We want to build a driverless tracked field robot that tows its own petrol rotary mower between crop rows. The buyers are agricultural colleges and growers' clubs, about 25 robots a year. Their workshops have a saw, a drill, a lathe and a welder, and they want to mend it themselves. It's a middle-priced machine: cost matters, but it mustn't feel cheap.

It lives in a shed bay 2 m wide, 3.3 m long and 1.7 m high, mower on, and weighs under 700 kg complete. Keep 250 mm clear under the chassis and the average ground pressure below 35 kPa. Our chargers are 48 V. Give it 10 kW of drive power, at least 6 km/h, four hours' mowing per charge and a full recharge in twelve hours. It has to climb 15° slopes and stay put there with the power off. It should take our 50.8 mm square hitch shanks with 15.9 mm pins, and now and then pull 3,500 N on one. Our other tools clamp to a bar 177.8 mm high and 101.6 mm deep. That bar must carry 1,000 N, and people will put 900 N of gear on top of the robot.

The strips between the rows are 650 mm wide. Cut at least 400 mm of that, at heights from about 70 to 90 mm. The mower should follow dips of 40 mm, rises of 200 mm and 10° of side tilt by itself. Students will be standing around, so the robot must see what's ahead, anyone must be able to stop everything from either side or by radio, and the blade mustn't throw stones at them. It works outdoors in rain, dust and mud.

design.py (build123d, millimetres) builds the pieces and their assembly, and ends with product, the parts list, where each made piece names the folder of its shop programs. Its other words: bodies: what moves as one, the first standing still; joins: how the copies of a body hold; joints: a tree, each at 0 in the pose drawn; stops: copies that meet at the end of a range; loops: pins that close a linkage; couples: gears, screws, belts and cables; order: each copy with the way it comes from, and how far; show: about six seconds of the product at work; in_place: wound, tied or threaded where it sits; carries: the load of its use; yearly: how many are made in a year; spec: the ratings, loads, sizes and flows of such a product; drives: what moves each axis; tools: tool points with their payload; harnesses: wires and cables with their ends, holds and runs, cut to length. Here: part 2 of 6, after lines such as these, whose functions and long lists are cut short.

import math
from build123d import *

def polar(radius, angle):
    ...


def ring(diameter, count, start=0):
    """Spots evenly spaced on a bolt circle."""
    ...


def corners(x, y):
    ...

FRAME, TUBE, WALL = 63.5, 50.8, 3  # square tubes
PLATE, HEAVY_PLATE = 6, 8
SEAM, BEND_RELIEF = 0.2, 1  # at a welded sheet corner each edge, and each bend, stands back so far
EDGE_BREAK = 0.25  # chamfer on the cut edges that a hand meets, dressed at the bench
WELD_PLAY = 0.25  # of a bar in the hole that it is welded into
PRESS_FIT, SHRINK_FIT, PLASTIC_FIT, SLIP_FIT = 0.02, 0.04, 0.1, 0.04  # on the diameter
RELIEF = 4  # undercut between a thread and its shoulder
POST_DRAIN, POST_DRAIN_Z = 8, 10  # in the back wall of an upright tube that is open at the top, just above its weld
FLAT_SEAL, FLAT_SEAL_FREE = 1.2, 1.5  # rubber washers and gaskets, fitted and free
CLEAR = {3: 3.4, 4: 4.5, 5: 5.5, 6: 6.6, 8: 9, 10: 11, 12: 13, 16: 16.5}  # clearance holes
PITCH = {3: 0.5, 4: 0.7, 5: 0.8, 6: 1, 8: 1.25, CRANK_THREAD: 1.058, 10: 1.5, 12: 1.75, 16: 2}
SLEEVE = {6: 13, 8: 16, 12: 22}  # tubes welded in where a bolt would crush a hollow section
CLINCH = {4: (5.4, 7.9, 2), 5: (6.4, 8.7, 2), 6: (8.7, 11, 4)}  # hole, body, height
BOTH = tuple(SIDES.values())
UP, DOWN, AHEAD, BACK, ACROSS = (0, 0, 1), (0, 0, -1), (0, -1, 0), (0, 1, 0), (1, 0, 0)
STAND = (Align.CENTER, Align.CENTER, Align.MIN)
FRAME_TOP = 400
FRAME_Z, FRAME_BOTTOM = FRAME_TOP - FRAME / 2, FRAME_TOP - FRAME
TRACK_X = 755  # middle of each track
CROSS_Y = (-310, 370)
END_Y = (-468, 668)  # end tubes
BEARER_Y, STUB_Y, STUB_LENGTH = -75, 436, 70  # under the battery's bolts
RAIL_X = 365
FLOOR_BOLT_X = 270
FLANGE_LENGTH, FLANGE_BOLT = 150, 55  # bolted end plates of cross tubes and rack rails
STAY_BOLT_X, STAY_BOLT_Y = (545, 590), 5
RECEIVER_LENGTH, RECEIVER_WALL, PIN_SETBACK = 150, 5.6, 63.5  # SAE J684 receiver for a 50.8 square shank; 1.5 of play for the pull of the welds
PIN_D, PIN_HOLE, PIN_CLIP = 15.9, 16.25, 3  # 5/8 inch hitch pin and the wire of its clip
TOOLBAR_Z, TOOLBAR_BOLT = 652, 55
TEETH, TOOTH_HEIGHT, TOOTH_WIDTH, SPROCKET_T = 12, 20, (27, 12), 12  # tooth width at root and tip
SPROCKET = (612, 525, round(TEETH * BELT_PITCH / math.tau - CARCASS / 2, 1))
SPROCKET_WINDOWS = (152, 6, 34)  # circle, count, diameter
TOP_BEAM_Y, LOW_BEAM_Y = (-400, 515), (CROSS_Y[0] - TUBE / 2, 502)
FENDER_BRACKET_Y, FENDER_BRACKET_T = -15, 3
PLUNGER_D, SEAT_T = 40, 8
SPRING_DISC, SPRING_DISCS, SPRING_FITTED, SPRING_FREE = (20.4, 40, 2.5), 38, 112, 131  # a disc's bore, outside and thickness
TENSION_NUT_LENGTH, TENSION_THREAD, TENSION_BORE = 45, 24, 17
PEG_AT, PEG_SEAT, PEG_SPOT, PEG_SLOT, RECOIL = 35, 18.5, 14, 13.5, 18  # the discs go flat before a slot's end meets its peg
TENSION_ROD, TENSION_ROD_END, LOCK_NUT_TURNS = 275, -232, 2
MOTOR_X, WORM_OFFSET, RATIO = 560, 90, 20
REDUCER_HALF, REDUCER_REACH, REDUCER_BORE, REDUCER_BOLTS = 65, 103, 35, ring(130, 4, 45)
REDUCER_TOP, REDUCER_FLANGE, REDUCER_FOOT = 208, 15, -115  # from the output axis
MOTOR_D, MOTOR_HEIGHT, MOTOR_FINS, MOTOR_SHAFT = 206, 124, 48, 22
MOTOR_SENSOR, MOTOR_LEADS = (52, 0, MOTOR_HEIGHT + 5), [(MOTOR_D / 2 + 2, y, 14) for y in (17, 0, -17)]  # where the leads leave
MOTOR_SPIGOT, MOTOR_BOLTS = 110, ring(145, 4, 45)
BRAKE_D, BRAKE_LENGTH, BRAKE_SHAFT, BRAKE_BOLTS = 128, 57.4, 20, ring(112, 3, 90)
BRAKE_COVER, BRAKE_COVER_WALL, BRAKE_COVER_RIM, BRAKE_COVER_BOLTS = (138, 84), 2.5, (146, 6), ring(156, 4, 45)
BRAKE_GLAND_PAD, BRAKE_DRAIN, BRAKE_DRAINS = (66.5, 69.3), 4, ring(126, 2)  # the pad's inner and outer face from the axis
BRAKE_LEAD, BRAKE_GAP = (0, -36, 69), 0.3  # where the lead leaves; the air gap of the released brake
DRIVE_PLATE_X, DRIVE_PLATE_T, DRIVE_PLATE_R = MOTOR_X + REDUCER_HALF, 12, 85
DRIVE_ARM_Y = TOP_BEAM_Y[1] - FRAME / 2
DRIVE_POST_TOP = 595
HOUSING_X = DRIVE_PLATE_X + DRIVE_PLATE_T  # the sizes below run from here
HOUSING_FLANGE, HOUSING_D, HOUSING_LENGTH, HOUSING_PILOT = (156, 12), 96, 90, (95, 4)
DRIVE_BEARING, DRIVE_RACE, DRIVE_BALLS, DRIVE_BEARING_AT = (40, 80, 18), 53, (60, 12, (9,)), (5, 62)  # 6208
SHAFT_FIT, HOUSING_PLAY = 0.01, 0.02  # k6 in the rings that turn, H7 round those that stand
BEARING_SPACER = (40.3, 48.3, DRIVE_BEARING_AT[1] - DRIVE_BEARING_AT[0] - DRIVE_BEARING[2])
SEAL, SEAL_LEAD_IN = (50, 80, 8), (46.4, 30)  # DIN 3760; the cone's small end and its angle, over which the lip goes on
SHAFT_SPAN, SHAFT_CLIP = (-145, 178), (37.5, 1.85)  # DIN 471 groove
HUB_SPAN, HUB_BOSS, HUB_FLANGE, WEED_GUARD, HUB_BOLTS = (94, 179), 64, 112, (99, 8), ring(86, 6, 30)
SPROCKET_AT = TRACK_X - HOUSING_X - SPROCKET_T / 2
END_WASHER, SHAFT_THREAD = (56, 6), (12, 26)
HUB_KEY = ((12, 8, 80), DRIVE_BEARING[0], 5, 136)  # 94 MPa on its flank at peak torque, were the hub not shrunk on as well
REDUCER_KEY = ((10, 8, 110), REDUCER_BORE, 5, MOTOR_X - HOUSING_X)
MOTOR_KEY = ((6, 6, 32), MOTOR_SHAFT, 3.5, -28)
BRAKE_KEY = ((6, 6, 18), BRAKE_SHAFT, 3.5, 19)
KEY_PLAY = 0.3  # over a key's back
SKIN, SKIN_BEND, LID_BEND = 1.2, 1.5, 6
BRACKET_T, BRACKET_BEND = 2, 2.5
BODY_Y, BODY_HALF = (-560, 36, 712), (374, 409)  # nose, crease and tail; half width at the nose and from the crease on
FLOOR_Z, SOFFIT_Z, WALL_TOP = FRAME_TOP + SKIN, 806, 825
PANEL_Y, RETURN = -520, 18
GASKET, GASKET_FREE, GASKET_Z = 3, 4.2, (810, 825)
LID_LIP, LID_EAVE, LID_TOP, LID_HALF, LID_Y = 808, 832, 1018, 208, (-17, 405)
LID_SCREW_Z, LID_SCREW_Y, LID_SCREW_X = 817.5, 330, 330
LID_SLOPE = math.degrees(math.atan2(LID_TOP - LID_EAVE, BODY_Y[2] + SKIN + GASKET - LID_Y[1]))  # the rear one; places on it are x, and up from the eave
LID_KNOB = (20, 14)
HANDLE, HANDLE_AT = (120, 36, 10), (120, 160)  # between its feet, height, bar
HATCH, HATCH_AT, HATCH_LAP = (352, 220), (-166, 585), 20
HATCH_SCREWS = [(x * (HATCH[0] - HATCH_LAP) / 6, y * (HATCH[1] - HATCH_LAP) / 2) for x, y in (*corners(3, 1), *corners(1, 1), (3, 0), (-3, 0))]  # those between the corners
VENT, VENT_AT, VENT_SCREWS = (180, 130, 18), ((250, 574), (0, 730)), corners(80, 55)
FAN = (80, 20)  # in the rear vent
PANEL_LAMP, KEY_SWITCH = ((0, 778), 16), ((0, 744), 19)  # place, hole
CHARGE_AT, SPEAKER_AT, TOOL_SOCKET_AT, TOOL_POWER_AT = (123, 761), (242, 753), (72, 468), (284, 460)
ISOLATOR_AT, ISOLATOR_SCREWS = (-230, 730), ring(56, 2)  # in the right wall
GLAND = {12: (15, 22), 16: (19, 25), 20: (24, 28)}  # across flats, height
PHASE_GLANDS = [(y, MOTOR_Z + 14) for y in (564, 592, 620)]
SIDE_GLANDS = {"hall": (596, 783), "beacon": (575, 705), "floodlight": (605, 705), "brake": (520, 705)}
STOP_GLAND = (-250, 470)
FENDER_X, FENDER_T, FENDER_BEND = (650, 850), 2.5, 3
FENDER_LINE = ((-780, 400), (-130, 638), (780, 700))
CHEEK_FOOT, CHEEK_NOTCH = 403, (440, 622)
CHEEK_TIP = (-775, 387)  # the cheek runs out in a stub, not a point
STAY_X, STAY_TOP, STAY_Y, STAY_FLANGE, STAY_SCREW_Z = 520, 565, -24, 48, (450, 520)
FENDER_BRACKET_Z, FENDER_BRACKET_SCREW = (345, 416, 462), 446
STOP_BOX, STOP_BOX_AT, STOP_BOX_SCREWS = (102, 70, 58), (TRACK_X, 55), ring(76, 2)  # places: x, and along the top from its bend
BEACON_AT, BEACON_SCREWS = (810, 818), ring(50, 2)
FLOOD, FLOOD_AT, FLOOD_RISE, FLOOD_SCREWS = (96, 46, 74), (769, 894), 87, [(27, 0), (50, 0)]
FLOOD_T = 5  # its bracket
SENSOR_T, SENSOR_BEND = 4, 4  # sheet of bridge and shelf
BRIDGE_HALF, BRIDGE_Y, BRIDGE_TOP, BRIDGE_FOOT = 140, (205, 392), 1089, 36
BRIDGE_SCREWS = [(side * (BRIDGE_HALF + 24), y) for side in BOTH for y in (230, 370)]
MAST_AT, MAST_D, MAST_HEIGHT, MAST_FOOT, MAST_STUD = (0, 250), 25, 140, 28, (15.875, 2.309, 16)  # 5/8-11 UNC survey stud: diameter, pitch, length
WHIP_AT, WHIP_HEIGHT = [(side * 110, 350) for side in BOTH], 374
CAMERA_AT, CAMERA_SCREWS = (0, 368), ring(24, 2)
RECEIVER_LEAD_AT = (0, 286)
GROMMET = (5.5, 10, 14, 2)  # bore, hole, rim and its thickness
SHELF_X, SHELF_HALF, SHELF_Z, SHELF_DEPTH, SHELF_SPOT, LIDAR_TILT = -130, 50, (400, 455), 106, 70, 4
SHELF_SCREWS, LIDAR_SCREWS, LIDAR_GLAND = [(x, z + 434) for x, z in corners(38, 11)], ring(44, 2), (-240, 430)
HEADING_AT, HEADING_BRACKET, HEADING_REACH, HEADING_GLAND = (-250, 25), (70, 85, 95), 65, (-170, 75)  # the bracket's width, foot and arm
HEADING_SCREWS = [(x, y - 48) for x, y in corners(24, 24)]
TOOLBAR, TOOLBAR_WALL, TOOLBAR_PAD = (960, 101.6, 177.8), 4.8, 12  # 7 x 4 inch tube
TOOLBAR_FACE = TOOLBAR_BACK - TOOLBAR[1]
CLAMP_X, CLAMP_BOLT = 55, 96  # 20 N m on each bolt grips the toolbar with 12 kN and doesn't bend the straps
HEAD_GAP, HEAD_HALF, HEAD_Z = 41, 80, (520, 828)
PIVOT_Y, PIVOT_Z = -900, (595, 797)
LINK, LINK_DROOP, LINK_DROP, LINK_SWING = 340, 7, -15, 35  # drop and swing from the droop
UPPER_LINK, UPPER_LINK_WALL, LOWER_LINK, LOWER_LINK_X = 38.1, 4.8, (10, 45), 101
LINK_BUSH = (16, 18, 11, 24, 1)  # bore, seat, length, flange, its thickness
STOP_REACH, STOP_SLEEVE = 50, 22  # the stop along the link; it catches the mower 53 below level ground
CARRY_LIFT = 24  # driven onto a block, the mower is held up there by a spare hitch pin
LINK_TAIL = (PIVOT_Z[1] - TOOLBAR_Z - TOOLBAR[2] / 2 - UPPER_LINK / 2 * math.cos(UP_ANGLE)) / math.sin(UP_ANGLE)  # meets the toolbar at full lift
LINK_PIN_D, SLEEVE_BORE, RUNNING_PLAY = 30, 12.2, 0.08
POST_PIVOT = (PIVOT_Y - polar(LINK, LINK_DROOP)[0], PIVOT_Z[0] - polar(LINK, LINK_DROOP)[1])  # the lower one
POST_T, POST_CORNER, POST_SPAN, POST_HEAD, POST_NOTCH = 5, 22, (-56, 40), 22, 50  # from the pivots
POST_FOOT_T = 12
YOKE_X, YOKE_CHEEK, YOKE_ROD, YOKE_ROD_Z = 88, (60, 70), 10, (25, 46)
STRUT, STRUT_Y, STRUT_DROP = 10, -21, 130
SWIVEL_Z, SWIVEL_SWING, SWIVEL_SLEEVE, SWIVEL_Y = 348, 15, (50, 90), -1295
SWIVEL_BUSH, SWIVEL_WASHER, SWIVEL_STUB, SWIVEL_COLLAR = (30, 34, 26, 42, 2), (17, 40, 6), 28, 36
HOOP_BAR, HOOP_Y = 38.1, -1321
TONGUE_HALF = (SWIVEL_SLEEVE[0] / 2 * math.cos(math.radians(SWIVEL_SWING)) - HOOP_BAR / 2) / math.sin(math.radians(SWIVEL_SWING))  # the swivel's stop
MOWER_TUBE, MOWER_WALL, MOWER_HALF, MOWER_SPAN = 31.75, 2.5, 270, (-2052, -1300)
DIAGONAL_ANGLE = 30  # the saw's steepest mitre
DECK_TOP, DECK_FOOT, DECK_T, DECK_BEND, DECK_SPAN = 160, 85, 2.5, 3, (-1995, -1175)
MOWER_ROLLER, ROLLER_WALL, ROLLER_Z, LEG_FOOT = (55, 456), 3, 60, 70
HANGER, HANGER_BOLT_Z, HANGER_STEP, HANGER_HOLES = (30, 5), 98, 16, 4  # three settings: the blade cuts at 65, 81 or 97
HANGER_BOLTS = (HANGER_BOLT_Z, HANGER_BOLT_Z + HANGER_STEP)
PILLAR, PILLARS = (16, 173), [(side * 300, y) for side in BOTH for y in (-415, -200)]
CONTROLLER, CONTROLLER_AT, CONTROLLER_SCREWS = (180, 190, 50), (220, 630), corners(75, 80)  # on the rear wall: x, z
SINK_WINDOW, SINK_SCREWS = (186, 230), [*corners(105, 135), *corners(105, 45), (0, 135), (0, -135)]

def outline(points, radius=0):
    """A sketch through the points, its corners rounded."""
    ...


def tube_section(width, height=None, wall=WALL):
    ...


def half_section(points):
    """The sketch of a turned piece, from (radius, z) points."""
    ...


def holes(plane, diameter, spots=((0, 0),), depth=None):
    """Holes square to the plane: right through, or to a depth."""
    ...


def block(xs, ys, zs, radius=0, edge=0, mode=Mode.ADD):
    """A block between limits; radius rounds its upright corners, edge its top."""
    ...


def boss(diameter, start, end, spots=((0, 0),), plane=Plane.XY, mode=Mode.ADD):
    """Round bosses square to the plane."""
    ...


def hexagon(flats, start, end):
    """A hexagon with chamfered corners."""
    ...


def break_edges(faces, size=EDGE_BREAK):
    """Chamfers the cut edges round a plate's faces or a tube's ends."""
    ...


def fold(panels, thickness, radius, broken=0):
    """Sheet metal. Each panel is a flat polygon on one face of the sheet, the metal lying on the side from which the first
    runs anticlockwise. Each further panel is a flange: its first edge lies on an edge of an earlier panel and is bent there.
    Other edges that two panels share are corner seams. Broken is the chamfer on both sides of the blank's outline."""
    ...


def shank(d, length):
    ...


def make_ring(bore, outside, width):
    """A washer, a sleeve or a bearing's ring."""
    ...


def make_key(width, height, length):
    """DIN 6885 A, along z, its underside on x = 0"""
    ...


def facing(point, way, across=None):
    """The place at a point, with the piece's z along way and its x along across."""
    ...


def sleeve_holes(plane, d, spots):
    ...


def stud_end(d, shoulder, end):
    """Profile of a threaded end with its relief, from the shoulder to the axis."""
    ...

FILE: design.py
def make_recoil_spring():
    """Disc springs in series, as fitted: they touch at the rim and at the bore in turn."""
    inner, outer, step = SPRING_DISC[0] / 2, SPRING_DISC[1] / 2, SPRING_FITTED / SPRING_DISCS
    cone = step - SPRING_DISC[2]
    pairs = [2 * k * step for k in range(SPRING_DISCS // 2)]
    rim = [(r, z + step + rise) for z in pairs for r, rise in ((outer, -cone), (inner + 1, 0), (outer, cone))]
    bore = [(r, z + rise) for z in pairs for r, rise in ((outer - 1, 0), (inner, cone), (inner, 2 * step - cone))]
    with BuildPart() as stack:
        revolve(half_section([(outer, 0), *rim, (outer, SPRING_FITTED), (outer - 1, SPRING_FITTED), *bore[::-1]]), Axis.Z)
    return stack.part


def make_tension_nut():
    with BuildPart() as nut:
        Cylinder(PLUNGER_D / 2, TENSION_NUT_LENGTH, align=STAND)
        chamfer(nut.edges().filter_by(GeomType.CIRCLE), 0.5)
        Hole(8)  # M16
        boss(TENSION_BORE, TENSION_THREAD, TENSION_NUT_LENGTH, mode=Mode.SUBTRACT)
        holes(Plane.YZ, 8, [(0, PEG_AT)])  # M8
        for side in BOTH:
            holes(Plane.YZ.offset(side * PLUNGER_D / 2), PEG_SPOT, [(0, PEG_AT)], PLUNGER_D / 2 - PEG_SEAT)
    return nut.part


def make_tension_screw():
    """Two pairs of nuts are jammed on it: one takes the thrust, one the spanner."""
    with BuildPart() as rod:
        shank(16, TENSION_ROD)
    return rod.part


# Track drives


def key_place(key):
    _, shaft, depth, at = key
    return Pos(shaft / 2 - depth, 0, at)


def keyway_top(key):
    (_, height, _), shaft, depth, _ = key
    return shaft / 2 - depth + height + KEY_PLAY


def key_seat(key):
    add(key_place(key) * make_key(*key[0]), mode=Mode.SUBTRACT)


def keyed_bore(key, start, end, play=0):
    half = (key[0][0] + play) / 2
    boss(key[1] + play, start, end, mode=Mode.SUBTRACT)
    block((0, keyway_top(key)), (-half, half), (start, end), mode=Mode.SUBTRACT)


def make_drive_plate():
    """Origin: the sprocket's axis."""
    front, foot = DRIVE_ARM_Y - FRAME / 2 - 6 - SPROCKET[0], FRAME_BOTTOM - 8 - SPROCKET[1]
    r = DRIVE_PLATE_R
    with BuildPart() as plate:
        extrude(Plane.YZ * outline([(front, foot), (front + FRAME + 20, foot), (r, -50), (r, r), (front, r)], 12), DRIVE_PLATE_T / 2, both=True)
        holes(Plane.YZ, HOUSING_PILOT[0] + 0.4)
        holes(Plane.YZ, CLEAR[10], REDUCER_BOLTS)
    return plate.part


def make_drive_arm():
    with BuildPart() as arm:
        extrude(tube_section(FRAME, wall=RECEIVER_WALL), TRACK_X - FRAME / 2 - HOUSING_X)
    return arm.part


def make_drive_post():
    """Backs the plate's front edge: a closed section, which takes the twist from the overhung sprocket."""
    with BuildPart() as post:
        extrude(tube_section(FRAME), DRIVE_POST_TOP - FRAME_TOP)
    return post.part


def housing_outside():
    (flange, thick), (pilot, deep) = HOUSING_FLANGE, HOUSING_PILOT
    return [(pilot / 2 - 0.5, -deep), (pilot / 2, 0.5 - deep), (pilot / 2, 0), (flange / 2 - 1, 0), (flange / 2, 1), (flange / 2, thick - 1), (flange / 2 - 1, thick),
            (HOUSING_D / 2 + 2, thick), (HOUSING_D / 2, thick + 2), (HOUSING_D / 2, HOUSING_LENGTH - 1), (HOUSING_D / 2 - 1, HOUSING_LENGTH)]


def housing_bore():
    seat, inner, outer = (DRIVE_BEARING[1] + HOUSING_PLAY) / 2, DRIVE_BEARING_AT[0] + DRIVE_BEARING[2], DRIVE_BEARING_AT[1]
    return [(seat + 0.5, HOUSING_LENGTH), (seat, HOUSING_LENGTH - 1), (seat, outer), (seat - 4, outer), (seat - 4, inner), (seat, inner), (seat, 1 - HOUSING_PILOT[1]), (seat + 0.5, -HOUSING_PILOT[1])]


def make_bearing_housing():
    with BuildPart() as housing:
        revolve(half_section(housing_outside() + housing_bore()), Axis.Z)
        holes(Plane.XY, CLEAR[10], REDUCER_BOLTS)
    return housing.part


def make_bearing_spacer():
    return make_ring(*BEARING_SPACER)


def drive_shaft_profile():
    (start, end), tail, seat, land = SHAFT_SPAN, (REDUCER_BORE - SLIP_FIT) / 2, (DRIVE_BEARING[0] + SHAFT_FIT) / 2, SEAL[0] / 2
    nose, collar = (HUB_KEY[1] + SHRINK_FIT) / 2, DRIVE_BEARING_AT[1] + DRIVE_BEARING[2]
    cone = SEAL_LEAD_IN[0] / 2
    land_end = HUB_SPAN[0] - (land - cone) / math.tan(math.radians(SEAL_LEAD_IN[1]))
    return [(0, start), (tail - 1, start), (tail, start + 1), (tail, -3), (seat - 0.5, -3), (seat, -2), (seat, collar), (land - 0.5, collar), (land, collar + 1.5),
            (land, land_end), (cone, HUB_SPAN[0]), (nose, HUB_SPAN[0]), (nose, end - 1), (nose - 1, end), (0, end)]


def make_drive_shaft():
    with BuildPart() as shaft:
        revolve(half_section(drive_shaft_profile()), Axis.Z)
        with Locations((0, 0, DRIVE_BEARING_AT[0] - SHAFT_CLIP[1])):
            add(make_ring(SHAFT_CLIP[0], SEAL[0], SHAFT_CLIP[1]), mode=Mode.SUBTRACT)
        key_seat(HUB_KEY)
        key_seat(REDUCER_KEY)
        tapped_hole(*SHAFT_THREAD, SHAFT_SPAN[1])
    return shaft.part


def tapping(d, depth):
    """What a blind tapped hole takes out below z = 0; it is drilled three pitches deeper."""
    core, bottom = round(d - PITCH[d], 1) / 2, depth + 3 * PITCH[d]
    steps = [(0, 0), (d / 2, 0), (d / 2, depth), (core, depth), (core, bottom), (0, bottom + 0.6 * core)]
    with BuildPart() as waste:
        revolve(half_section([(r, -z) for r, z in steps]), Axis.Z)
    return waste.part


def tapped_hole(d, depth, face):
    with Locations((0, 0, face)):
        add(tapping(d, depth), mode=Mode.SUBTRACT)


def hub_outside():
    lip = HUB_SPAN[0] - WEED_GUARD[1]
    return [(HUB_FLANGE / 2 - 1, lip), (HUB_FLANGE / 2, lip + 1), (HUB_FLANGE / 2, SPROCKET_AT - 1), (HUB_FLANGE / 2 - 1, SPROCKET_AT), (HUB_BOSS / 2, SPROCKET_AT),
            (HUB_BOSS / 2, HUB_SPAN[1] - 1), (HUB_BOSS / 2 - 1, HUB_SPAN[1])]


def hub_bore():
    (start, end), bore = HUB_SPAN, HUB_KEY[1] / 2
    return [(bore, end), (bore, start + 1), (bore + 1, start), (WEED_GUARD[0] / 2, start), (WEED_GUARD[0] / 2, start - WEED_GUARD[1])]


def make_sprocket_hub():
    with BuildPart() as hub:
        revolve(half_section(hub_outside() + hub_bore()), Axis.Z)
        keyed_bore(HUB_KEY, *HUB_SPAN)
        holes(Plane.XY, 10, HUB_BOLTS)  # M10
    return hub.part


def make_sprocket():
    root, (wide, narrow) = SPROCKET[2], TOOTH_WIDTH
    with BuildPart() as sprocket:
        with BuildSketch() as blank:
            Circle(root)
            with PolarLocations(0, TEETH):
                Polygon((root - 2, -wide / 2), (root + TOOTH_HEIGHT, -narrow / 2), (root + TOOTH_HEIGHT, narrow / 2), (root - 2, wide / 2), align=None)
            fillet(blank.vertices(), 4)
        extrude(amount=SPROCKET_T)
        Hole(HUB_BOSS / 2 + 0.2)
        holes(Plane.XY, CLEAR[10], HUB_BOLTS)
        holes(Plane.XY, SPROCKET_WINDOWS[2], ring(*SPROCKET_WINDOWS[:2]))
    return sprocket.part


def make_end_washer():
    return make_ring(CLEAR[12], *END_WASHER)


def make_shaft_seal():
    lip, seat, width = SEAL[0] / 2, SEAL[1] / 2, SEAL[2]
    with BuildPart() as seal:
        revolve(half_section([(seat, 0), (seat, width), (lip, width), (lip, width - 1), (lip + 1.5, width - 3), (lip, 2), (lip, 1), (lip + 4, 1), (lip + 4, width - 2), (seat - 2, width - 2), (seat - 2, 0)]), Axis.Z)
    return seal.part


def make_reducer_case():
    """Origin: the middle of the output axis, which is x. The worm stands upright behind it."""
    half, reach, worm = REDUCER_HALF, REDUCER_REACH, Plane.XY.shift_origin((0, WORM_OFFSET))
    under = REDUCER_TOP - REDUCER_FLANGE
    with BuildPart() as case:
        extrude(Plane.YZ * outline([(-reach, -reach), (WORM_OFFSET + 45, -reach), (WORM_OFFSET + 45, reach), (-reach, reach)], 22), half - 5, both=True)
        for x in range(-40, 41, 16):  # cooling ribs
            block((x - 5, x + 5), (-reach, 8 - reach), (-reach, reach), mode=Mode.SUBTRACT)
        boss(156, -half, half, plane=Plane.YZ)
        block((-57, 57), (WORM_OFFSET - 57, WORM_OFFSET + 57), (reach, under))
        boss(30, reach, under, MOTOR_BOLTS, worm, Mode.SUBTRACT)
        block((-72, 72), (WORM_OFFSET - 72, WORM_OFFSET + 72), (under, REDUCER_TOP), 8)
        block((-64, 64), (WORM_OFFSET - 70, WORM_OFFSET + 70), (REDUCER_FOOT, -reach), 8)
        boss(BRAKE_COVER_RIM[0], REDUCER_FOOT, -reach, plane=worm)
        for diameter, start, end in ((22, 0, 7), (12, 7, 18), (20, 18, 30)):  # breather
            boss(diameter, reach + start, reach + end)
        boss(MOTOR_SPIGOT, REDUCER_TOP - 6, REDUCER_TOP, plane=worm, mode=Mode.SUBTRACT)
        boss(CLEAR[8], under, REDUCER_TOP, MOTOR_BOLTS, worm, Mode.SUBTRACT)
        boss(40.1, -reach, REDUCER_TOP, plane=worm, mode=Mode.SUBTRACT)
        holes(worm, BRAKE_SHAFT + 0.1)
        boss(144, -45.1, 45.1, plane=Plane.YZ, mode=Mode.SUBTRACT)
        holes(Plane.YZ, 50.1)
        for side in BOTH:
            holes(Plane.YZ.offset(side * half), 10, REDUCER_BOLTS, 19)
        holes(worm.offset(REDUCER_FOOT), 6, BRAKE_BOLTS, 14)
        holes(worm.offset(REDUCER_FOOT), 5, BRAKE_COVER_BOLTS, 12)
    return case.part


def make_reducer_worm():
    """Origin: on its own axis, level with the output."""
    with BuildPart() as worm:
        boss(40, 0.1 - REDUCER_REACH, REDUCER_TOP - 8)
        boss(BRAKE_SHAFT, REDUCER_FOOT - 34, 0)
        keyed_bore(MOTOR_KEY, REDUCER_TOP - 54, REDUCER_TOP)
        with Locations(facing((0, 0, REDUCER_FOOT), DOWN)):
            key_seat(BRAKE_KEY)
    return worm.part


def make_reducer_wheel():
    with BuildPart() as gear:
        boss(139, -15, 15)
        boss(62, -45, 45)
        boss(50, -REDUCER_HALF - 4, REDUCER_HALF + 4)
        keyed_bore(REDUCER_KEY, -REDUCER_HALF - 4, REDUCER_HALF + 4)
    return gear.part


def make_motor_case():
    """The flange face lies on z = 0; the leads leave toward +x."""
    r, shoulder = MOTOR_D / 2, MOTOR_HEIGHT - 28
    with BuildPart() as case:
        with BuildSketch(Plane.XZ):
            with BuildLine():
                Polyline((r - 36, MOTOR_HEIGHT), (0, MOTOR_HEIGHT), (0, 0), (r - 3, 0), (r, 3), (r, shoulder - 3), (r - 3, shoulder - 3), (r - 3, shoulder), (r, shoulder))
                RadiusArc((r - 36, MOTOR_HEIGHT), (r, shoulder), 48)
            make_face()
        revolve(axis=Axis.Z)
        with BuildPart(mode=Mode.PRIVATE) as gap:
            extrude(Plane.XZ * outline([(r - 10, 8), (r + 1, 8), (r + 1, MOTOR_HEIGHT + 1), (r - 38, MOTOR_HEIGHT + 1), (r - 38, MOTOR_HEIGHT - 12), (r - 10, shoulder - 4)]), 3, both=True)
        with PolarLocations(0, MOTOR_FINS, 180 / MOTOR_FINS):
            add(gap.part, mode=Mode.SUBTRACT)
        with PolarLocations(r - 7, 4), Locations((0, 0, 4)):  # ribs over the tie screws
            Box(15, 24, shoulder - 8, align=STAND)
        block((r - 16, r + 2), (-26, 26), (2, 26), 3)  # lead outlet
        boss(MOTOR_SPIGOT, -4, 0)
        block((36, MOTOR_SENSOR[0]), (-7, 7), (MOTOR_HEIGHT, MOTOR_HEIGHT + 10), 3, 2)  # sensor lead outlet
        boss(171, 39.9, 70.1, mode=Mode.SUBTRACT)
        boss(25.1, -4, 100, mode=Mode.SUBTRACT)
        holes(Plane.XY.rotated((0, 0, 45)), 8, MOTOR_BOLTS, 18)
    return case.part


def make_motor_rotor():
    with BuildPart() as rotor:
        boss(168, 40, 70)
        boss(25, -6, 99)
        boss(MOTOR_SHAFT, -50, 0)
        chamfer(rotor.edges().group_by(Axis.Z)[0], 1)
        key_seat(MOTOR_KEY)
    return rotor.part


def make_brake_body():
    with BuildPart() as brake:
        boss(BRAKE_D, 0, 9)
        boss(BRAKE_D - 1, 18, 25)  # armature plate
        boss(BRAKE_D, 25, BRAKE_LENGTH)
        boss(10, 0, 20, BRAKE_BOLTS)
        block((-7, 7), (BRAKE_LEAD[1], BRAKE_LEAD[1] + 14), (BRAKE_LENGTH, BRAKE_LEAD[2] + 6), 2)  # lead outlet
        Hole(17.5)
        holes(Plane.XY, 6.4, BRAKE_BOLTS)
    return brake.part


def make_brake_disc():
    with BuildPart() as disc:
        boss(100, 9 + BRAKE_GAP / 2, 18 - BRAKE_GAP / 2)
        boss(34, 9, 29)
        keyed_bore(BRAKE_KEY, 9, 29)
    return disc.part


def brake_cover_rim():
    with BuildSketch() as rim:
        Circle(BRAKE_COVER_RIM[0] / 2)
        for spot in BRAKE_COVER_BOLTS[:2]:
            SlotCenterPoint((0, 0), spot, 15)
        Circle(BRAKE_COVER[0] / 2 - BRAKE_COVER_WALL, mode=Mode.SUBTRACT)
        with Locations(*BRAKE_COVER_BOLTS):
            Circle(CLEAR[5] / 2, mode=Mode.SUBTRACT)
    return rim.sketch


def make_brake_gasket():
    with BuildPart() as gasket:
        extrude(brake_cover_rim(), FLAT_SEAL_FREE)
    return gasket.part


def make_brake_cover():
    """Sealed at its rim and round the lead; what condenses inside leaves by the drains in its floor."""
    (d, depth), wall, gland = BRAKE_COVER, BRAKE_COVER_WALL, [(0, BRAKE_LEAD[2] - FLAT_SEAL)]
    with BuildPart() as cover:
        Cylinder(d / 2, depth, align=STAND)
        chamfer(cover.edges().group_by(Axis.Z)[-1], 1.5)
        boss(d - 2 * wall, 0, depth - wall, mode=Mode.SUBTRACT)
        extrude(brake_cover_rim(), BRAKE_COVER_RIM[1])
        boss(26, *BRAKE_GLAND_PAD, gland, Plane.XZ)
        boss(21, 0, BRAKE_GLAND_PAD[0], gland, Plane.XZ, Mode.SUBTRACT)
        boss(12.3, 0, d, gland, Plane.XZ, Mode.SUBTRACT)
        holes(Plane.XY, BRAKE_DRAIN, BRAKE_DRAINS)
    return cover.part


# Body


def body_plan(offset=0):
    """The left half of the body's plan, moved outward by offset: nose corner, crease and tail corner."""
    return [(BODY_HALF[0] + offset, BODY_Y[0] - offset), (BODY_HALF[1] + offset, BODY_Y[1]), (BODY_HALF[1] + offset, BODY_Y[2] + offset)]


def nose_half(y):
    return BODY_HALF[0] + (BODY_HALF[1] - BODY_HALF[0]) * (y - BODY_Y[0]) / (BODY_Y[1] - BODY_Y[0])


def across(first, second):
    """A panel between two (half width, y, z) edges."""
    (a, *start), (b, *end) = first, second
    return [(-a, *start), (a, *start), (b, *end), (-b, *end)]


def upright(a, b, start, end):
    """A panel on the line a to b of a plan, between two heights."""
    return [(*a, start), (*b, start), (*b, end), (*a, end)]


def about(centre, spots):
    return [(centre[0] + x, centre[1] + y) for x, y in spots]


def window(plane, centre, width, height, depth=4):
    with BuildSketch(plane) as opening, Locations(centre):
        RectangleRounded(width, height, 5)
    extrude(opening.sketch, depth, both=True, mode=Mode.SUBTRACT)


def make_body_tub(broken=EDGE_BREAK):
    _, crease, tail = body_plan()
    front = (nose_half(PANEL_Y), PANEL_Y)
    nose = (BODY_HALF[0] - SEAM, BODY_Y[0])
    panel, back = Plane.XZ.offset(-PANEL_Y), Plane.XZ.offset(-BODY_Y[2])
    with BuildPart() as tub:
        fold([[(x, y, FLOOR_Z) for x, y in (tail, crease, front)] + [(-x, y, FLOOR_Z) for x, y in (front, crease, tail)],
              across((*tail, FLOOR_Z), (*tail, WALL_TOP)), across((*front, FLOOR_Z), (*front, SOFFIT_Z)),
              across((front[0] - SEAM, PANEL_Y, SOFFIT_Z), (*nose, SOFFIT_Z)), across((*nose, SOFFIT_Z), (*nose, WALL_TOP))], SKIN, SKIN_BEND, broken)
        holes(Plane.XY.offset(FLOOR_Z), CLEAR[8], [(side * FLOOR_BOLT_X, y) for side in BOTH for y in (*END_Y, BEARER_Y, STUB_Y)], 4)
        holes(Plane.XY.offset(FLOOR_Z), CLEAR[6], PILLARS, 4)
        window(panel, HATCH_AT, HATCH[0] - 2 * HATCH_LAP, HATCH[1] - 2 * HATCH_LAP)
        holes(panel, CLINCH[5][0], about(HATCH_AT, HATCH_SCREWS), 4)
        for wall, centre in zip((panel, back), VENT_AT):
            window(wall, centre, VENT[0] - 40, VENT[1] - 40)
            holes(wall, CLEAR[4], about(centre, VENT_SCREWS), 4)
        for centre, hole in (PANEL_LAMP, KEY_SWITCH, (CHARGE_AT, 40), (SPEAKER_AT, 54), (TOOL_SOCKET_AT, 18), (TOOL_POWER_AT, 18)):
            holes(panel, hole + 0.3, [centre], 4)
        holes(panel, CLEAR[4], FITTING_SCREWS, 4)
        holes(back, CLINCH[5][0], about((SHELF_X, 0), SHELF_SCREWS) + [(side * LID_SCREW_X, LID_SCREW_Z) for side in BOTH], 4)
        holes(back, 12.3, [LIDAR_GLAND], 4)
        for side in BOTH:
            centre = (side * CONTROLLER_AT[0], CONTROLLER_AT[1])
            window(back, centre, *SINK_WINDOW)
            holes(back, CLINCH[5][0], about(centre, SINK_SCREWS), 4)
        holes(Plane.XZ.offset(-BODY_Y[0]), CLINCH[5][0], [(0, LID_SCREW_Z)], 4)
    return tub.part


def nose_wall(side, y, z):
    """The outer face of the tapering part of a side wall."""
    way = Vector(side * (BODY_Y[1] - BODY_Y[0]), BODY_HALF[0] - BODY_HALF[1], 0).normalized()
    return facing(Vector(side * nose_half(y), y, z) + way * SKIN, tuple(way))


def make_left_wall(broken=EDGE_BREAK):
    nose, crease, tail = body_plan()
    face = Plane.YZ.offset(BODY_HALF[1])
    with BuildPart() as wall:
        fold([upright(crease, tail, FRAME_TOP, WALL_TOP),
              [(*crease, FRAME_TOP), (*crease, WALL_TOP), (*nose, WALL_TOP), (*nose, FRAME_TOP)],
              [(*nose, FRAME_TOP), (*nose, SOFFIT_Z - 3), (nose[0] - RETURN, nose[1], SOFFIT_Z - 3), (nose[0] - RETURN, nose[1], FRAME_TOP)]], SKIN, SKIN_BEND, broken)
        holes(face, 16.3, PHASE_GLANDS)
        holes(face, 12.3, SIDE_GLANDS.values())
        holes(face, CLINCH[5][0], [(LID_SCREW_Y, LID_SCREW_Z)])
        holes(Plane(nose_wall(1, *STOP_GLAND)), 12.3)
    return wall.part


def mirrored(part):
    with BuildPart() as other:
        mirror(part, Plane.YZ)
    return other.part


def make_right_wall(broken=EDGE_BREAK):
    with BuildPart() as wall:
        mirror(make_left_wall(broken), Plane.YZ)
        holes(Plane(nose_wall(-1, *ISOLATOR_AT)), 40.3)
        holes(Plane(nose_wall(-1, *ISOLATOR_AT)), CLEAR[4], ISOLATOR_SCREWS)
    return wall.part


def lid_screw_holes(diameter):
    holes(Plane.YZ, diameter, [(LID_SCREW_Y, LID_SCREW_Z)])
    holes(Plane.XZ.offset(-BODY_Y[2]), diameter, [(side * LID_SCREW_X, LID_SCREW_Z) for side in BOTH], 10)
    holes(Plane.XZ.offset(-BODY_Y[0]), diameter, [(0, LID_SCREW_Z)], 10)


def lid_slope(x, up):
    """A place on the outer face of the lid's rear slope."""
    return Pos(0, BODY_Y[2] + SKIN + GASKET, LID_EAVE) * Rot(-LID_SLOPE, 0, 0) * Pos(x, -up, SKIN)


def make_lid(broken=EDGE_BREAK):
    """The crown, with the front and rear slopes and their lips."""
    nose, _, tail = body_plan(SKIN + GASKET)
    crown = [(LID_HALF, y, LID_TOP) for y in LID_Y]
    panels = [across(*crown)]
    for ridge, eave in zip(crown, (nose, tail)):
        panels += [across(ridge, (*eave, LID_EAVE)), across((*eave, LID_EAVE), (*eave, LID_LIP))]
    with BuildPart() as lid:
        fold(panels, SKIN, LID_BEND, broken)
        lid_screw_holes(CLEAR[5])
        holes(Plane.XY, CLINCH[5][0], BRIDGE_SCREWS)
        holes(Plane.XY, 12.3, [*WHIP_AT, CAMERA_AT, RECEIVER_LEAD_AT])
        holes(Plane(lid_slope(*HEADING_AT)), CLINCH[5][0], HEADING_SCREWS, 4)
        holes(Plane(lid_slope(*HEADING_GLAND)), 12.3, depth=4)
        for side in BOTH:
            holes(Plane(lid_slope(side * HANDLE_AT[0], HANDLE_AT[1])), CLEAR[5], ring(HANDLE[0], 2), 4)
    return lid.part


def make_left_lid_side(broken=EDGE_BREAK):
    nose, crease, tail = body_plan(SKIN + GASKET)
    front, rear = [(LID_HALF, y, LID_TOP) for y in LID_Y]
    with BuildPart() as side:
        fold([[rear, front, (*crease, LID_EAVE), (*tail, LID_EAVE)], [front, (*crease, LID_EAVE), (*nose, LID_EAVE)],
              upright(crease, tail, LID_EAVE, LID_LIP), upright(nose, crease, LID_EAVE, LID_LIP)], SKIN, LID_BEND, broken)
        holes(Plane.YZ, CLEAR[5], [(LID_SCREW_Y, LID_SCREW_Z)])
    return side.part


def make_right_lid_side(broken=EDGE_BREAK):
    return mirrored(make_left_lid_side(broken))


def make_lid_handle():
    span, height, bar = HANDLE
    with BuildPart() as handle:
        with BuildLine(Plane.XZ):
            FilletPolyline((span / 2, 0), (span / 2, height), (-span / 2, height), (-span / 2, 0), radius=16)
        with BuildSketch(), Locations((span / 2, 0)):
            Circle(bar / 2)
        sweep()
        boss(18, 0, 3, ring(span, 2))
        holes(Plane.XY, 5, ring(span, 2), 10)
    return handle.part


def make_lid_screw():
    d, height = LID_KNOB
    with BuildPart() as screw:
        boss(d, 5, height)
        fillet(screw.edges().group_by(Axis.Z)[-1], 2)
        with PolarLocations(d / 2 + 1.5, 8):
            Cylinder(2.5, height, align=STAND, mode=Mode.SUBTRACT)
        boss(12, 0, 5)
        shank(5, 12)
    return screw.part


def make_bridge_grommet():
    bore, hole, rim, lip = GROMMET
    with BuildPart() as grommet:
        boss(rim, 0, lip)
        boss(hole, -SENSOR_T, 0)
        boss(hole + 1.6, -SENSOR_T - lip, -SENSOR_T)  # the bead that is pushed through
        ends = grommet.edges().group_by(Axis.Z)
        fillet(ends[0] + ends[-1], 0.75 * lip)
        Hole(bore / 2)
    return grommet.part


def make_lid_gasket():
    loop = lambda offset: outline(body_plan(offset) + [(-x, y) for x, y in body_plan(offset)[::-1]], offset + SKIN_BEND)
    with BuildPart() as gasket:
        extrude(Pos(0, 0, GASKET_Z[0]) * (loop(SKIN + GASKET_FREE) - loop(SKIN)), GASKET_Z[1] - GASKET_Z[0])
        lid_screw_holes(6)
    return gasket.part


def make_hatch(broken=EDGE_BREAK):
    with BuildPart() as hatch:
        with BuildSketch():
            RectangleRounded(*HATCH, 6)
        extrude(amount=BRACKET_T)
        break_edges(hatch.faces().filter_by(Axis.Z), broken)
        holes(Plane.XY, CLEAR[5], HATCH_SCREWS)
    return hatch.part


def make_hatch_gasket():
    with BuildPart() as gasket:
        with BuildSketch():
            RectangleRounded(*[size - 4 for size in HATCH], 5)
            RectangleRounded(*[size - 2 * HATCH_LAP + 4 for size in HATCH], 5, mode=Mode.SUBTRACT)
        extrude(amount=GASKET_FREE)
        holes(Plane.XY, CLEAR[5], HATCH_SCREWS)
    return gasket.part


def make_vent():
    # Its filter mat is not drawn
    width, height, depth = VENT
    with BuildPart() as vent:
        block((-width / 2, width / 2), (-height / 2, height / 2), (0, depth), 5, 3)
        block((20 - width / 2, width / 2 - 20), (-height / 2, height / 2 - 20), (4, depth - 2), mode=Mode.SUBTRACT)  # the hood is open below
        with GridLocations(0, 11, 1, 8):
            Box(width - 44, 7, 10, mode=Mode.SUBTRACT)
        holes(Plane.XY, 4, VENT_SCREWS, 10)
    return vent.part


def make_fan_vent():
    size, depth = FAN
    with BuildPart() as vent:
        block((-size / 2, size / 2), (-size / 2, size / 2), (-depth, 0), 5)
        boss(size - 4, 2 - depth, 0, mode=Mode.SUBTRACT)
        with Locations((0, 0, -depth)), GridLocations(0, 7, 1, 7):
            Box(0.7 * size, 5, 6, mode=Mode.SUBTRACT)  # finger guard
        add(make_vent())
    return vent.part


def make_gland(d, bore):
    flats, height = GLAND[d]
    with BuildPart() as gland:
        revolve(half_section([(0, -8), (d / 2, -8), (d / 2, 5.5), (flats / 2, 5.5), (flats / 2, height - 4), (d / 2, height), (0, height)]), Axis.Z)
        hexagon(flats, 0, 3.5)
        hexagon(flats + 0.2, 6, height - 7)
        Hole(bore / 2)
    return gland.part


def make_gland_seal(d):
    return make_ring(d, GLAND[d][0] + 1, FLAT_SEAL_FREE)


def make_gland_nut(d):
    with BuildPart() as nut:
        hexagon(GLAND[d][0] + 2, 0, 4)
        Hole(d / 2)
    return nut.part

# Fenders


def fender_top(side, x, along):
    """A place on a fender's top: x from the middle, and the way from its bend."""
    (y, z), (tail, high) = FENDER_LINE[1:]
    return Pos(0, y, z) * Rot(math.degrees(math.atan2(high - z, tail - y)), 0, 0) * Pos(side * x, along, FENDER_T)


def make_left_fender(broken=EDGE_BREAK):
    nose, bend, tail = FENDER_LINE
    inner, outer = FENDER_X[0] + FENDER_T, FENDER_X[1]
    cheek = [nose, bend, tail, (tail[0], CHEEK_NOTCH[1]), CHEEK_NOTCH, (CHEEK_NOTCH[0], CHEEK_FOOT), (TOP_BEAM_Y[0], CHEEK_FOOT), CHEEK_TIP]
    with BuildPart() as fender:
        fold([[(inner, *point) for point in cheek], *[[(inner, *a), (inner, *b), (outer, *b), (outer, *a)] for a, b in ((nose, bend), (bend, tail))]], FENDER_T, FENDER_BEND, broken)
        holes(Plane.YZ, CLEAR[8], [(y + STAY_BOLT_Y, z) for y in CROSS_Y for z in STAY_SCREW_Z] + [(FENDER_BRACKET_Y + way * FLANGE_BOLT, FENDER_BRACKET_SCREW) for way in BOTH])
        holes(Plane(fender_top(1, 0, 0)), CLEAR[5], about(STOP_BOX_AT, STOP_BOX_SCREWS) + about(BEACON_AT, BEACON_SCREWS), 4)
        holes(Plane(fender_top(1, *FLOOD_AT)), CLINCH[5][0], FLOOD_SCREWS, 4)
    return fender.part


def make_right_fender(broken=EDGE_BREAK):
    return mirrored(make_left_fender(broken))


def make_left_stay():
    """Origin: where the cheek meets the middle of the cross tube's top."""
    toe, heel, foot, top, edge = STAY_X - FENDER_X[0], -BRACKET_T, BRACKET_T, STAY_TOP - FRAME_TOP, STAY_Y + STAY_FLANGE
    with BuildPart() as stay:
        fold([[(x, STAY_Y, z) for x, z in ((toe, foot), (heel, foot), (heel, top), (heel - 12, top), (toe, foot + 12))],
              [(toe, STAY_Y, foot), (heel, STAY_Y, foot), (heel, edge, foot), (toe, edge, foot)],
              [(heel, STAY_Y, foot), (heel, STAY_Y, top), (heel, edge, top), (heel, edge, foot)]], BRACKET_T, BRACKET_BEND)
        holes(Plane.XY, CLEAR[8], [(x - FENDER_X[0], STAY_BOLT_Y) for x in STAY_BOLT_X])
        holes(Plane.YZ, CLEAR[8], [(STAY_BOLT_Y, z - FRAME_TOP) for z in STAY_SCREW_Z])
    return stay.part


def make_right_stay():
    return mirrored(make_left_stay())


def make_fender_bracket():
    """Origin: between its bolts, on the top beam."""
    low, step, high = (z - FRAME_Z for z in FENDER_BRACKET_Z)
    cheek, half = FENDER_X[0] + FENDER_T + FENDER_BRACKET_T - TRACK_X + FRAME / 2, FLANGE_LENGTH / 2
    line = [(0, low), (0, step), (cheek, step), (cheek, high)]
    with BuildPart() as bracket:
        fold([[(a[0], half, a[1]), (a[0], -half, a[1]), (b[0], -half, b[1]), (b[0], half, b[1])] for a, b in zip(line, line[1:])], FENDER_BRACKET_T, 4)
        holes(Plane.YZ, CLEAR[12], [(way * FLANGE_BOLT, 0) for way in BOTH])
        holes(Plane.YZ, CLEAR[8], [(way * FLANGE_BOLT, FENDER_BRACKET_SCREW - FRAME_Z) for way in BOTH])
    return bracket.part


def make_stop_box():
    """The cable leaves at -x."""
    x, y, z = STOP_BOX[0] / 2, STOP_BOX[1] / 2, STOP_BOX[2]
    with BuildPart() as box:
        block((-x, x), (-y, y), (0, z - 12), 6)
        block((3 - x, x - 3), (3 - y, y - 3), (3, z), 3, mode=Mode.SUBTRACT)
        boss(12, 0, 4, corners(x + 3, y - 10))  # mounting ears
        holes(Plane.XY, CLEAR[4], corners(x + 4, y - 10))
        boss(11, 0, 13, STOP_BOX_SCREWS)
        holes(Plane.XY, 5, STOP_BOX_SCREWS, 11.5)
        holes(Plane.YZ.offset(-x), 12, [(0, 26)], 4)
    return box.part


def make_stop_box_lid():
    x, y, z = STOP_BOX[0] / 2, STOP_BOX[1] / 2, STOP_BOX[2]
    with BuildPart() as lid:
        block((-x, x), (-y, y), (z - 12, z), 6, 3)
        block((3 - x, x - 3), (3 - y, y - 3), (0, z - 3), 3, mode=Mode.SUBTRACT)
        boss(22, 36, z + 4)  # collar
        block((-12, 12), (-16, 16), (18, 38))  # two contact blocks
        boss(12.1, z - 8, z + 4, mode=Mode.SUBTRACT)
    return lid.part


def make_stop_button():
    with BuildPart() as button:
        boss(30, 8, 17)
        fillet(button.edges().group_by(Axis.Z)[-1], 5)
        boss(12, -4, 8)
    return button.part


def make_beacon_base():
    with BuildPart() as base:
        revolve(half_section([(0, 0), (40, 0), (40, 5), (37, 7), (36, 28), (0, 28)]), Axis.Z)
        holes(Plane.XY, 5, BEACON_SCREWS, 12)
    return base.part


def make_beacon_lens():
    with BuildPart() as lens:
        revolve(half_section([(0, 28), (35, 28), (35, 42), (31, 46), (30.5, 72), (32, 75), (32, 83), (30, 86), (28, 128), (0, 128)]), Axis.Z)
        fillet(lens.edges().filter_by(GeomType.CIRCLE).sort_by(Axis.Z)[-1], 11)
    return lens.part


def make_floodlight():
    """It shines toward +y; the cooling fins are at the back."""
    x, y, z = (size / 2 for size in FLOOD)
    with BuildPart() as lamp:
        Box(*FLOOD)
        fillet(lamp.edges().filter_by(Axis.X), 7)
        with Locations(*[(0, -y, height) for height in range(-25, 26, 10)]):
            Box(2 * x - 12, 28, 6, mode=Mode.SUBTRACT)
        with Locations(Plane.XZ.offset(-y)), GridLocations(30, 32, 3, 2):
            Cone(13, 5, 9, align=STAND, mode=Mode.SUBTRACT)  # reflectors
        for side in BOTH:
            holes(Plane.YZ.offset(side * x), 6, depth=12)
    return lamp.part


def make_flood_bracket():
    line = [(62, FLOOD_T), (FLOOD_T, FLOOD_T), (FLOOD_T, FLOOD_RISE + 16)]
    with BuildPart() as bracket:
        fold([[(a[0], 14, a[1]), (a[0], -14, a[1]), (b[0], -14, b[1]), (b[0], 14, b[1])] for a, b in zip(line, line[1:])], FLOOD_T, FLOOD_T)
        holes(Plane.XY, CLEAR[5], FLOOD_SCREWS)
        holes(Plane.YZ, CLEAR[6], [(0, FLOOD_RISE)])
    return bracket.part


# Aerials and sensors


def make_aerial_bridge(broken=EDGE_BREAK):
    foot, top = LID_TOP + SKIN, BRIDGE_TOP - SENSOR_T
    strip = lambda a, b: [(a[0], BRIDGE_Y[1], a[1]), (a[0], BRIDGE_Y[0], a[1]), (b[0], BRIDGE_Y[0], b[1]), (b[0], BRIDGE_Y[1], b[1])]
    panels = [strip((-BRIDGE_HALF, top), (BRIDGE_HALF, top))]
    for side in BOTH:
        panels += [strip((side * BRIDGE_HALF, top), (side * BRIDGE_HALF, foot)), strip((side * BRIDGE_HALF, foot), (side * (BRIDGE_HALF + BRIDGE_FOOT), foot))]
    with BuildPart() as bridge:
        fold(panels, SENSOR_T, SENSOR_BEND, broken)
        holes(Plane.XY, CLEAR[5], BRIDGE_SCREWS, BRIDGE_TOP + 1)
        for diameter, spots in ((CLEAR[16], [MAST_AT]), (12.3, WHIP_AT), (GROMMET[1], [CAMERA_AT, RECEIVER_LEAD_AT]), (CLEAR[4], about(CAMERA_AT, CAMERA_SCREWS))):
            holes(Plane.XY.offset(top), diameter, spots)
    return bridge.part


def mast_ends():
    """The mast's profile below and above its middle."""
    d, _, length = MAST_STUD
    foot = [(r, -z) for r, z in stud_end(16, 0, MAST_FOOT)[::-1]] + [(MAST_D / 2, 0)]
    return foot, [(MAST_D / 2, MAST_HEIGHT), (6.3, MAST_HEIGHT), (6.3, MAST_HEIGHT + RELIEF), (d / 2, MAST_HEIGHT + RELIEF), (d / 2, MAST_HEIGHT + length - 1.5), (d / 2 - 1.5, MAST_HEIGHT + length), (0, MAST_HEIGHT + length)]


def make_mast():
    with BuildPart() as mast:
        revolve(half_section(sum(mast_ends(), [])), Axis.Z)
    return mast.part


def octagon(z, flats, radius):
    with BuildSketch(Plane.XY.offset(z)) as section:
        RegularPolygon(flats / 2, 8, major_radius=False, rotation=22.5)
        fillet(section.vertices(), radius)
    return section.sketch


def make_gnss_body():
    with BuildPart() as body:
        loft([octagon(z, flats, 12) for z, flats in ((0, 52), (18, 84), (50, 110), (94, 118))], ruled=True)
        with Locations((0, 0, 40)), PolarLocations(58, 8):
            Box(14, 12, 38, align=STAND, mode=Mode.SUBTRACT)  # flutes
        boss(15, 10, 50, ring(84, 2))  # sockets of data lead and radio aerial
        boss(14, 4, 40, [polar(42, 225)])  # capped service port
        Hole(MAST_STUD[0] / 2, MAST_STUD[2] + 2)
    return body.part


def make_gnss_radome():
    with BuildPart() as radome:
        loft([octagon(z, flats, 12) for z, flats in ((94, 118), (126, 110), (135, 92), (138, 50))], ruled=True)
    return radome.part


def make_gnss_aerial():
    with BuildPart() as aerial:
        revolve(half_section([(0, 0), (6, 0), (6, -30), (4, -36), (3.5, -142), (0, -144)]), Axis.Z)
    return aerial.part


def make_whip():
    with BuildPart() as whip:
        revolve(half_section([(0, 8), (10, 8), (10, 46), (6, 52), (4.5, WHIP_HEIGHT - 3), (2.5, WHIP_HEIGHT), (0, WHIP_HEIGHT)]), Axis.Z)
    return whip.part


def make_whip_base():
    with BuildPart() as base:
        revolve(half_section([(0, -10), (6, -10), (6, 0), (24, 0), (24, 5), (20, 8), (0, 8)]), Axis.Z)
    return base.part


def make_camera():
    with BuildPart() as camera:
        block((-18, 18), (-16, 16), (0, 62), 4, 2)
        boss(22, -28, 0, [(0, 40)], Plane.XZ)
        boss(16, -28, -26, [(0, 40)], Plane.XZ, Mode.SUBTRACT)
        holes(Plane.XY, 4, CAMERA_SCREWS, 10)
    return camera.part


def make_sensor_shelf():
    """Origin: on the rear wall, at the height of the ground."""
    (low, high), (reach, drop) = SHELF_Z, polar(SHELF_DEPTH, LIDAR_TILT)
    knee = (SHELF_HALF, SENSOR_T, low)
    with BuildPart() as shelf:
        fold([across(knee, (SHELF_HALF, SENSOR_T, high)), across(knee, (SHELF_HALF, SENSOR_T + reach, low - drop))], SENSOR_T, SENSOR_BEND)
        holes(Plane.XZ, CLEAR[5], SHELF_SCREWS)
        holes(Plane(lidar_seat()), CLEAR[4], LIDAR_SCREWS, 5)
    return shelf.part


def lidar_seat():
    return Pos(0, SENSOR_T, SHELF_Z[0]) * Rot(-LIDAR_TILT, 0, 0) * Pos(0, SHELF_SPOT, 0)


def heading_seat():
    return Rot(LID_SLOPE, 0, 0) * Pos(0, HEADING_REACH, SENSOR_T)


def make_heading_bracket():
    """Origin: its bend, on the lid. The arm stands level."""
    width, foot, arm = HEADING_BRACKET
    knee = (width / 2, 0, 0)
    with BuildPart() as bracket:
        fold([across((width / 2, -foot, 0), knee), across(knee, (width / 2, *polar(arm, LID_SLOPE)))], SENSOR_T, SENSOR_BEND)
        holes(Plane.XY, CLEAR[5], HEADING_SCREWS)
        holes(Plane(heading_seat()), CLEAR[16])
    return bracket.part


def make_lidar():
    with BuildPart() as lidar:
        block((-30, 30), (-30, 30), (0, 44), 6, 2)
        revolve(half_section([(0, 44), (24, 44), (29, 76), (29, 83), (26, 86), (0, 86)]), Axis.Z)
        holes(Plane.XY, 4, LIDAR_SCREWS, 10)
    return lidar.part


def make_heading_antenna():
    with BuildPart() as antenna:
        revolve(half_section([(0, 0), (16, 0), (20, 16), (58, 24), (58, 32), (44, 46), (20, 52), (0, 53)]), Axis.Z)
        boss(10, 10, 24, [(40, 0)])  # socket
        Hole(MAST_STUD[0] / 2, MAST_STUD[2] + 2)
    return antenna.part


# Toolbar and linkage


def make_toolbar():
    with BuildPart() as bar:
        extrude(Plane.YZ * tube_section(*TOOLBAR[1:], TOOLBAR_WALL), TOOLBAR[0] / 2, both=True)
        break_edges(bar.faces().filter_by(Axis.X))
        holes(Plane.XZ.offset(-TOOLBAR[1] / 2), 14, corners(RAIL_X, TOOLBAR_BOLT), TOOLBAR_WALL + 1)
    return bar.part


def make_toolbar_pad():
    with BuildPart() as pad:
        with BuildSketch():
            RectangleRounded(60, 156, 5)
        extrude(amount=TOOLBAR_PAD)
        holes(Plane.XY, 12, [(0, way * TOOLBAR_BOLT) for way in BOTH])  # M12
    return pad.part


def make_head_plate(broken=EDGE_BREAK):
    """Origin: between its bolts."""
    with BuildPart() as plate:
        block((HEAD_GAP / 2 - CLAMP_X, HEAD_HALF - CLAMP_X), [z - TOOLBAR_Z for z in HEAD_Z], (-HEAVY_PLATE / 2, HEAVY_PLATE / 2), 2)
        break_edges(plate.faces().filter_by(Axis.Z), broken)
        holes(Plane.XY, CLEAR[12], [(0, -CLAMP_BOLT), (0, -12), (0, CLAMP_BOLT)])
    return plate.part


def make_clamp_strap():
    with BuildPart() as strap:
        with BuildSketch():
            SlotCenterToCenter(2 * CLAMP_BOLT, 40, rotation=90)
        extrude(amount=HEAVY_PLATE)
        holes(Plane.XY, CLEAR[12], [(0, -CLAMP_BOLT), (0, CLAMP_BOLT)])
    return strap.part


def stop_hole(lift, diameter):
    """From the upper pivot: where a stop lies under the link."""
    return tuple(Vector(-STOP_REACH, -(UPPER_LINK + diameter) / 2).rotate(Axis.Z, LINK_DROOP - lift))[:2]


def make_stop_sleeve():
    """Clamped between the webs, so that the link never lands on the bolt's thread."""
    return make_ring(SLEEVE_BORE, STOP_SLEEVE, HEAD_GAP)


def make_head_web(broken=EDGE_BREAK):
    """Origin: the upper pivot."""
    back, (foot, top), lower = TOOLBAR_FACE - HEAVY_PLATE - PIVOT_Y, (z - PIVOT_Z[1] for z in HEAD_Z), PIVOT_Z[0] - PIVOT_Z[1]
    with BuildPart() as web:
        extrude(Plane.YZ * outline([(back, foot), (back, top), (-74, top), (-68, -50), (-30, lower), (-26, foot)], 2), PLATE / 2, both=True)
        break_edges(web.faces().filter_by(Axis.X), broken)
        holes(Plane.YZ, 12.25, [(0, 0), stop_hole(LINK_DROP, STOP_SLEEVE)])
        holes(Plane.YZ, PIN_HOLE, [stop_hole(CARRY_LIFT, PIN_D)])
        holes(Plane.YZ, LINK_PIN_D + WELD_PLAY, [(0, lower)])
    return web.part


def link_pin_profile():
    shoulder, journal = LOWER_LINK_X - LINK_BUSH[4], (LINK_BUSH[0] - RUNNING_PLAY) / 2
    end = LOWER_LINK_X + LOWER_LINK[0] + 0.4
    return [(0, 0), (LINK_PIN_D / 2, 0), (LINK_PIN_D / 2, shoulder), (journal, shoulder), (journal, end - 0.3), (journal - 0.3, end), *stud_end(12, end, end + 20)]


def make_link_pin():
    with BuildPart() as pin:
        revolve(half_section(link_pin_profile()), Axis.Z)
        mirror(about=Plane.XY)
    return pin.part


def make_upper_link():
    with BuildPart() as link:
        extrude(Plane.XZ.offset(-LINK_TAIL) * tube_section(UPPER_LINK, wall=UPPER_LINK_WALL), LINK_TAIL + LINK + 20)
        break_edges(link.faces().sort_by(Axis.Y)[0])
        holes(Plane.YZ, LINK_BUSH[1], [(0, 0), (-LINK, 0)])
    return link.part


def make_lower_link(broken=EDGE_BREAK):
    with BuildPart() as link:
        with BuildSketch(Plane.YZ):
            SlotCenterPoint((-LINK / 2, 0), (0, 0), LOWER_LINK[1])
        extrude(amount=LOWER_LINK[0] / 2, both=True)
        break_edges(link.faces().filter_by(Axis.X), broken)
        holes(Plane.YZ, LINK_BUSH[1], [(0, 0), (-LINK, 0)])
    return link.part


def make_pivot_sleeve():
    """Faced to the gap that it is clamped in."""
    return make_ring(SLEEVE_BORE, LINK_BUSH[0] - RUNNING_PLAY, HEAD_GAP)


def post_foot():
    return SWIVEL_Z + SWIVEL_SLEEVE[0] / 2 + POST_FOOT_T - POST_PIVOT[1]


def post_notch():
    """Where the post's back is cut away for the upper link: from, to."""
    upper = PIVOT_Z[1] - PIVOT_Z[0]
    return upper - POST_NOTCH, upper + POST_HEAD


def make_tool_post():
    """A flat-sided oval tube. Origin: the lower pivot."""
    upper, depth = PIVOT_Z[1] - PIVOT_Z[0], POST_SPAN[1] - POST_SPAN[0]
    with BuildPart() as post:
        with BuildSketch(Plane.XY.offset(post_foot())), Locations((0, sum(POST_SPAN) / 2)):
            RectangleRounded(HEAD_GAP + 2 * POST_T, depth, POST_CORNER)
            RectangleRounded(HEAD_GAP, depth - 2 * POST_T, POST_CORNER - POST_T, mode=Mode.SUBTRACT)
        extrude(amount=post_notch()[1] - post_foot())
        break_edges(post.faces().sort_by(Axis.Z)[-1])
        block((-HEAD_GAP, HEAD_GAP), (POST_SPAN[1] - POST_CORNER, POST_SPAN[1]), post_notch(), mode=Mode.SUBTRACT)
        holes(Plane.YZ, LINK_PIN_D + WELD_PLAY)
        holes(Plane.YZ, 12.25, [(0, upper)])
        holes(Plane.XZ, 10, [(0, upper - 25)])
        holes(Plane.XZ.offset(-POST_SPAN[1]), POST_DRAIN, [(0, post_foot() + POST_DRAIN_Z)], 2 * POST_T)
    return post.part


def make_yoke_cheek():
    with BuildPart() as cheek:
        with BuildSketch():
            RectangleRounded(YOKE_CHEEK[1], YOKE_CHEEK[0], 8)
        extrude(amount=PLATE)
        Hole((LINK_PIN_D + WELD_PLAY) / 2)
    return cheek.part


def yoke_slant(rise):
    """Angle and length of a brace from the post's side to a cheek."""
    reach = YOKE_X - HEAD_GAP / 2 - POST_T
    return math.degrees(math.atan2(rise, reach)), math.hypot(rise, reach)


def mitre(at, angle, keep):
    """A saw cut through z = at that rises along x."""
    split(bisect_by=Plane((0, 0, at), z_dir=(-math.sin(math.radians(angle)), 0, math.cos(math.radians(angle)))), keep=keep)


def make_yoke_rod():
    angle, length = yoke_slant(YOKE_ROD_Z[1] - YOKE_ROD_Z[0])
    with BuildPart() as rod:
        boss(YOKE_ROD, -10, length + 10)
        mitre(0, angle, Keep.TOP)
        mitre(length, angle, Keep.BOTTOM)
    return rod.part


def make_yoke_strut():
    """Origin: on the inner face of the right cheek."""
    reach = YOKE_X - HEAD_GAP / 2 - POST_T
    with BuildPart() as strut:
        extrude(Plane.XZ * outline([(0, -6), (12, -6), (reach, 12 - STRUT_DROP), (reach, -STRUT_DROP - 36), (0, -30)]), STRUT / 2, both=True)
    return strut.part


def make_post_foot():
    nose, tail, tip = POST_SPAN[0] - 6, POST_SPAN[1] + 8, HOOP_Y - 14 - POST_PIVOT[0]
    half = [(34, tail), (34, nose), (TONGUE_HALF, nose), (TONGUE_HALF, tip)]
    with BuildPart() as foot:
        extrude(outline(half + [(-x, y) for x, y in half[::-1]], 2), POST_FOOT_T)
    return foot.part


def make_swivel_sleeve():
    with BuildPart() as sleeve:
        add(make_ring(SWIVEL_BUSH[1], *SWIVEL_SLEEVE))
        chamfer(sleeve.edges().filter_by(GeomType.CIRCLE), 0.5)
    return sleeve.part


def swivel_pin_profile():
    """From the hoop bar's rear face."""
    journal, collar = (SWIVEL_BUSH[0] - RUNNING_PLAY) / 2, SWIVEL_Y - SWIVEL_BUSH[4] - HOOP_Y - HOOP_BAR / 2
    end = collar + SWIVEL_SLEEVE[1] + 2 * SWIVEL_BUSH[4] + 0.3
    stub, rim, tip = SWIVEL_STUB / 2, SWIVEL_COLLAR / 2, -HOOP_BAR - 5
    return [(0, tip), (stub, tip), (stub, 0), (rim, 0), (rim, collar), (journal, collar), (journal, end - 1), (journal - 1, end), *stud_end(16, end, end + SWIVEL_WASHER[2] + 20)]


def make_swivel_pin():
    with BuildPart() as pin:
        revolve(half_section(swivel_pin_profile()), Axis.Z)
    return pin.part


# Mower


def make_hoop_bar():
    with BuildPart() as bar:
        extrude(Plane.YZ * tube_section(HOOP_BAR), MOWER_HALF + 3, both=True)
        break_edges(bar.faces().filter_by(Axis.X))
        holes(Plane.XZ, SWIVEL_STUB + WELD_PLAY)
    return bar.part


def mower_tube(length):
    with BuildPart() as tube:
        extrude(tube_section(MOWER_TUBE, wall=MOWER_WALL), length)
    return tube.part


def make_deck_rail():
    with BuildPart() as rail:
        add(mower_tube(MOWER_SPAN[1] - MOWER_SPAN[0]))
        break_edges(rail.faces().filter_by(Axis.Z))
    return rail.part


def make_hoop_post():
    return mower_tube(SWIVEL_Z - HOOP_BAR / 2 - DECK_TOP - MOWER_TUBE)


def make_leg_sleeve():
    return make_ring(CLEAR[6], SLEEVE[6], MOWER_TUBE)


def make_roller_leg():
    with BuildPart() as leg:
        add(mower_tube(DECK_TOP - LEG_FOOT))
        sleeve_holes(Plane.YZ, 6, [(0, z - LEG_FOOT) for z in HANGER_BOLTS])
    return leg.part


def make_roller_hanger():
    """Origin: the roller's axis."""
    spots = [(HANGER_BOLT_Z - ROLLER_Z + k * HANGER_STEP, 0) for k in range(HANGER_HOLES)]
    half, thickness = HANGER[0] / 2, HANGER[1]
    with BuildPart() as hanger:
        block((-half, spots[-1][0] + 10), (-half, half), (0, thickness), 12)
        holes(Plane.XY, CLEAR[6], [(0, 0), *spots])
    return hanger.part


def diagonal_length():
    return (SWIVEL_Z - DECK_TOP - MOWER_TUBE) / math.sin(math.radians(DIAGONAL_ANGLE))
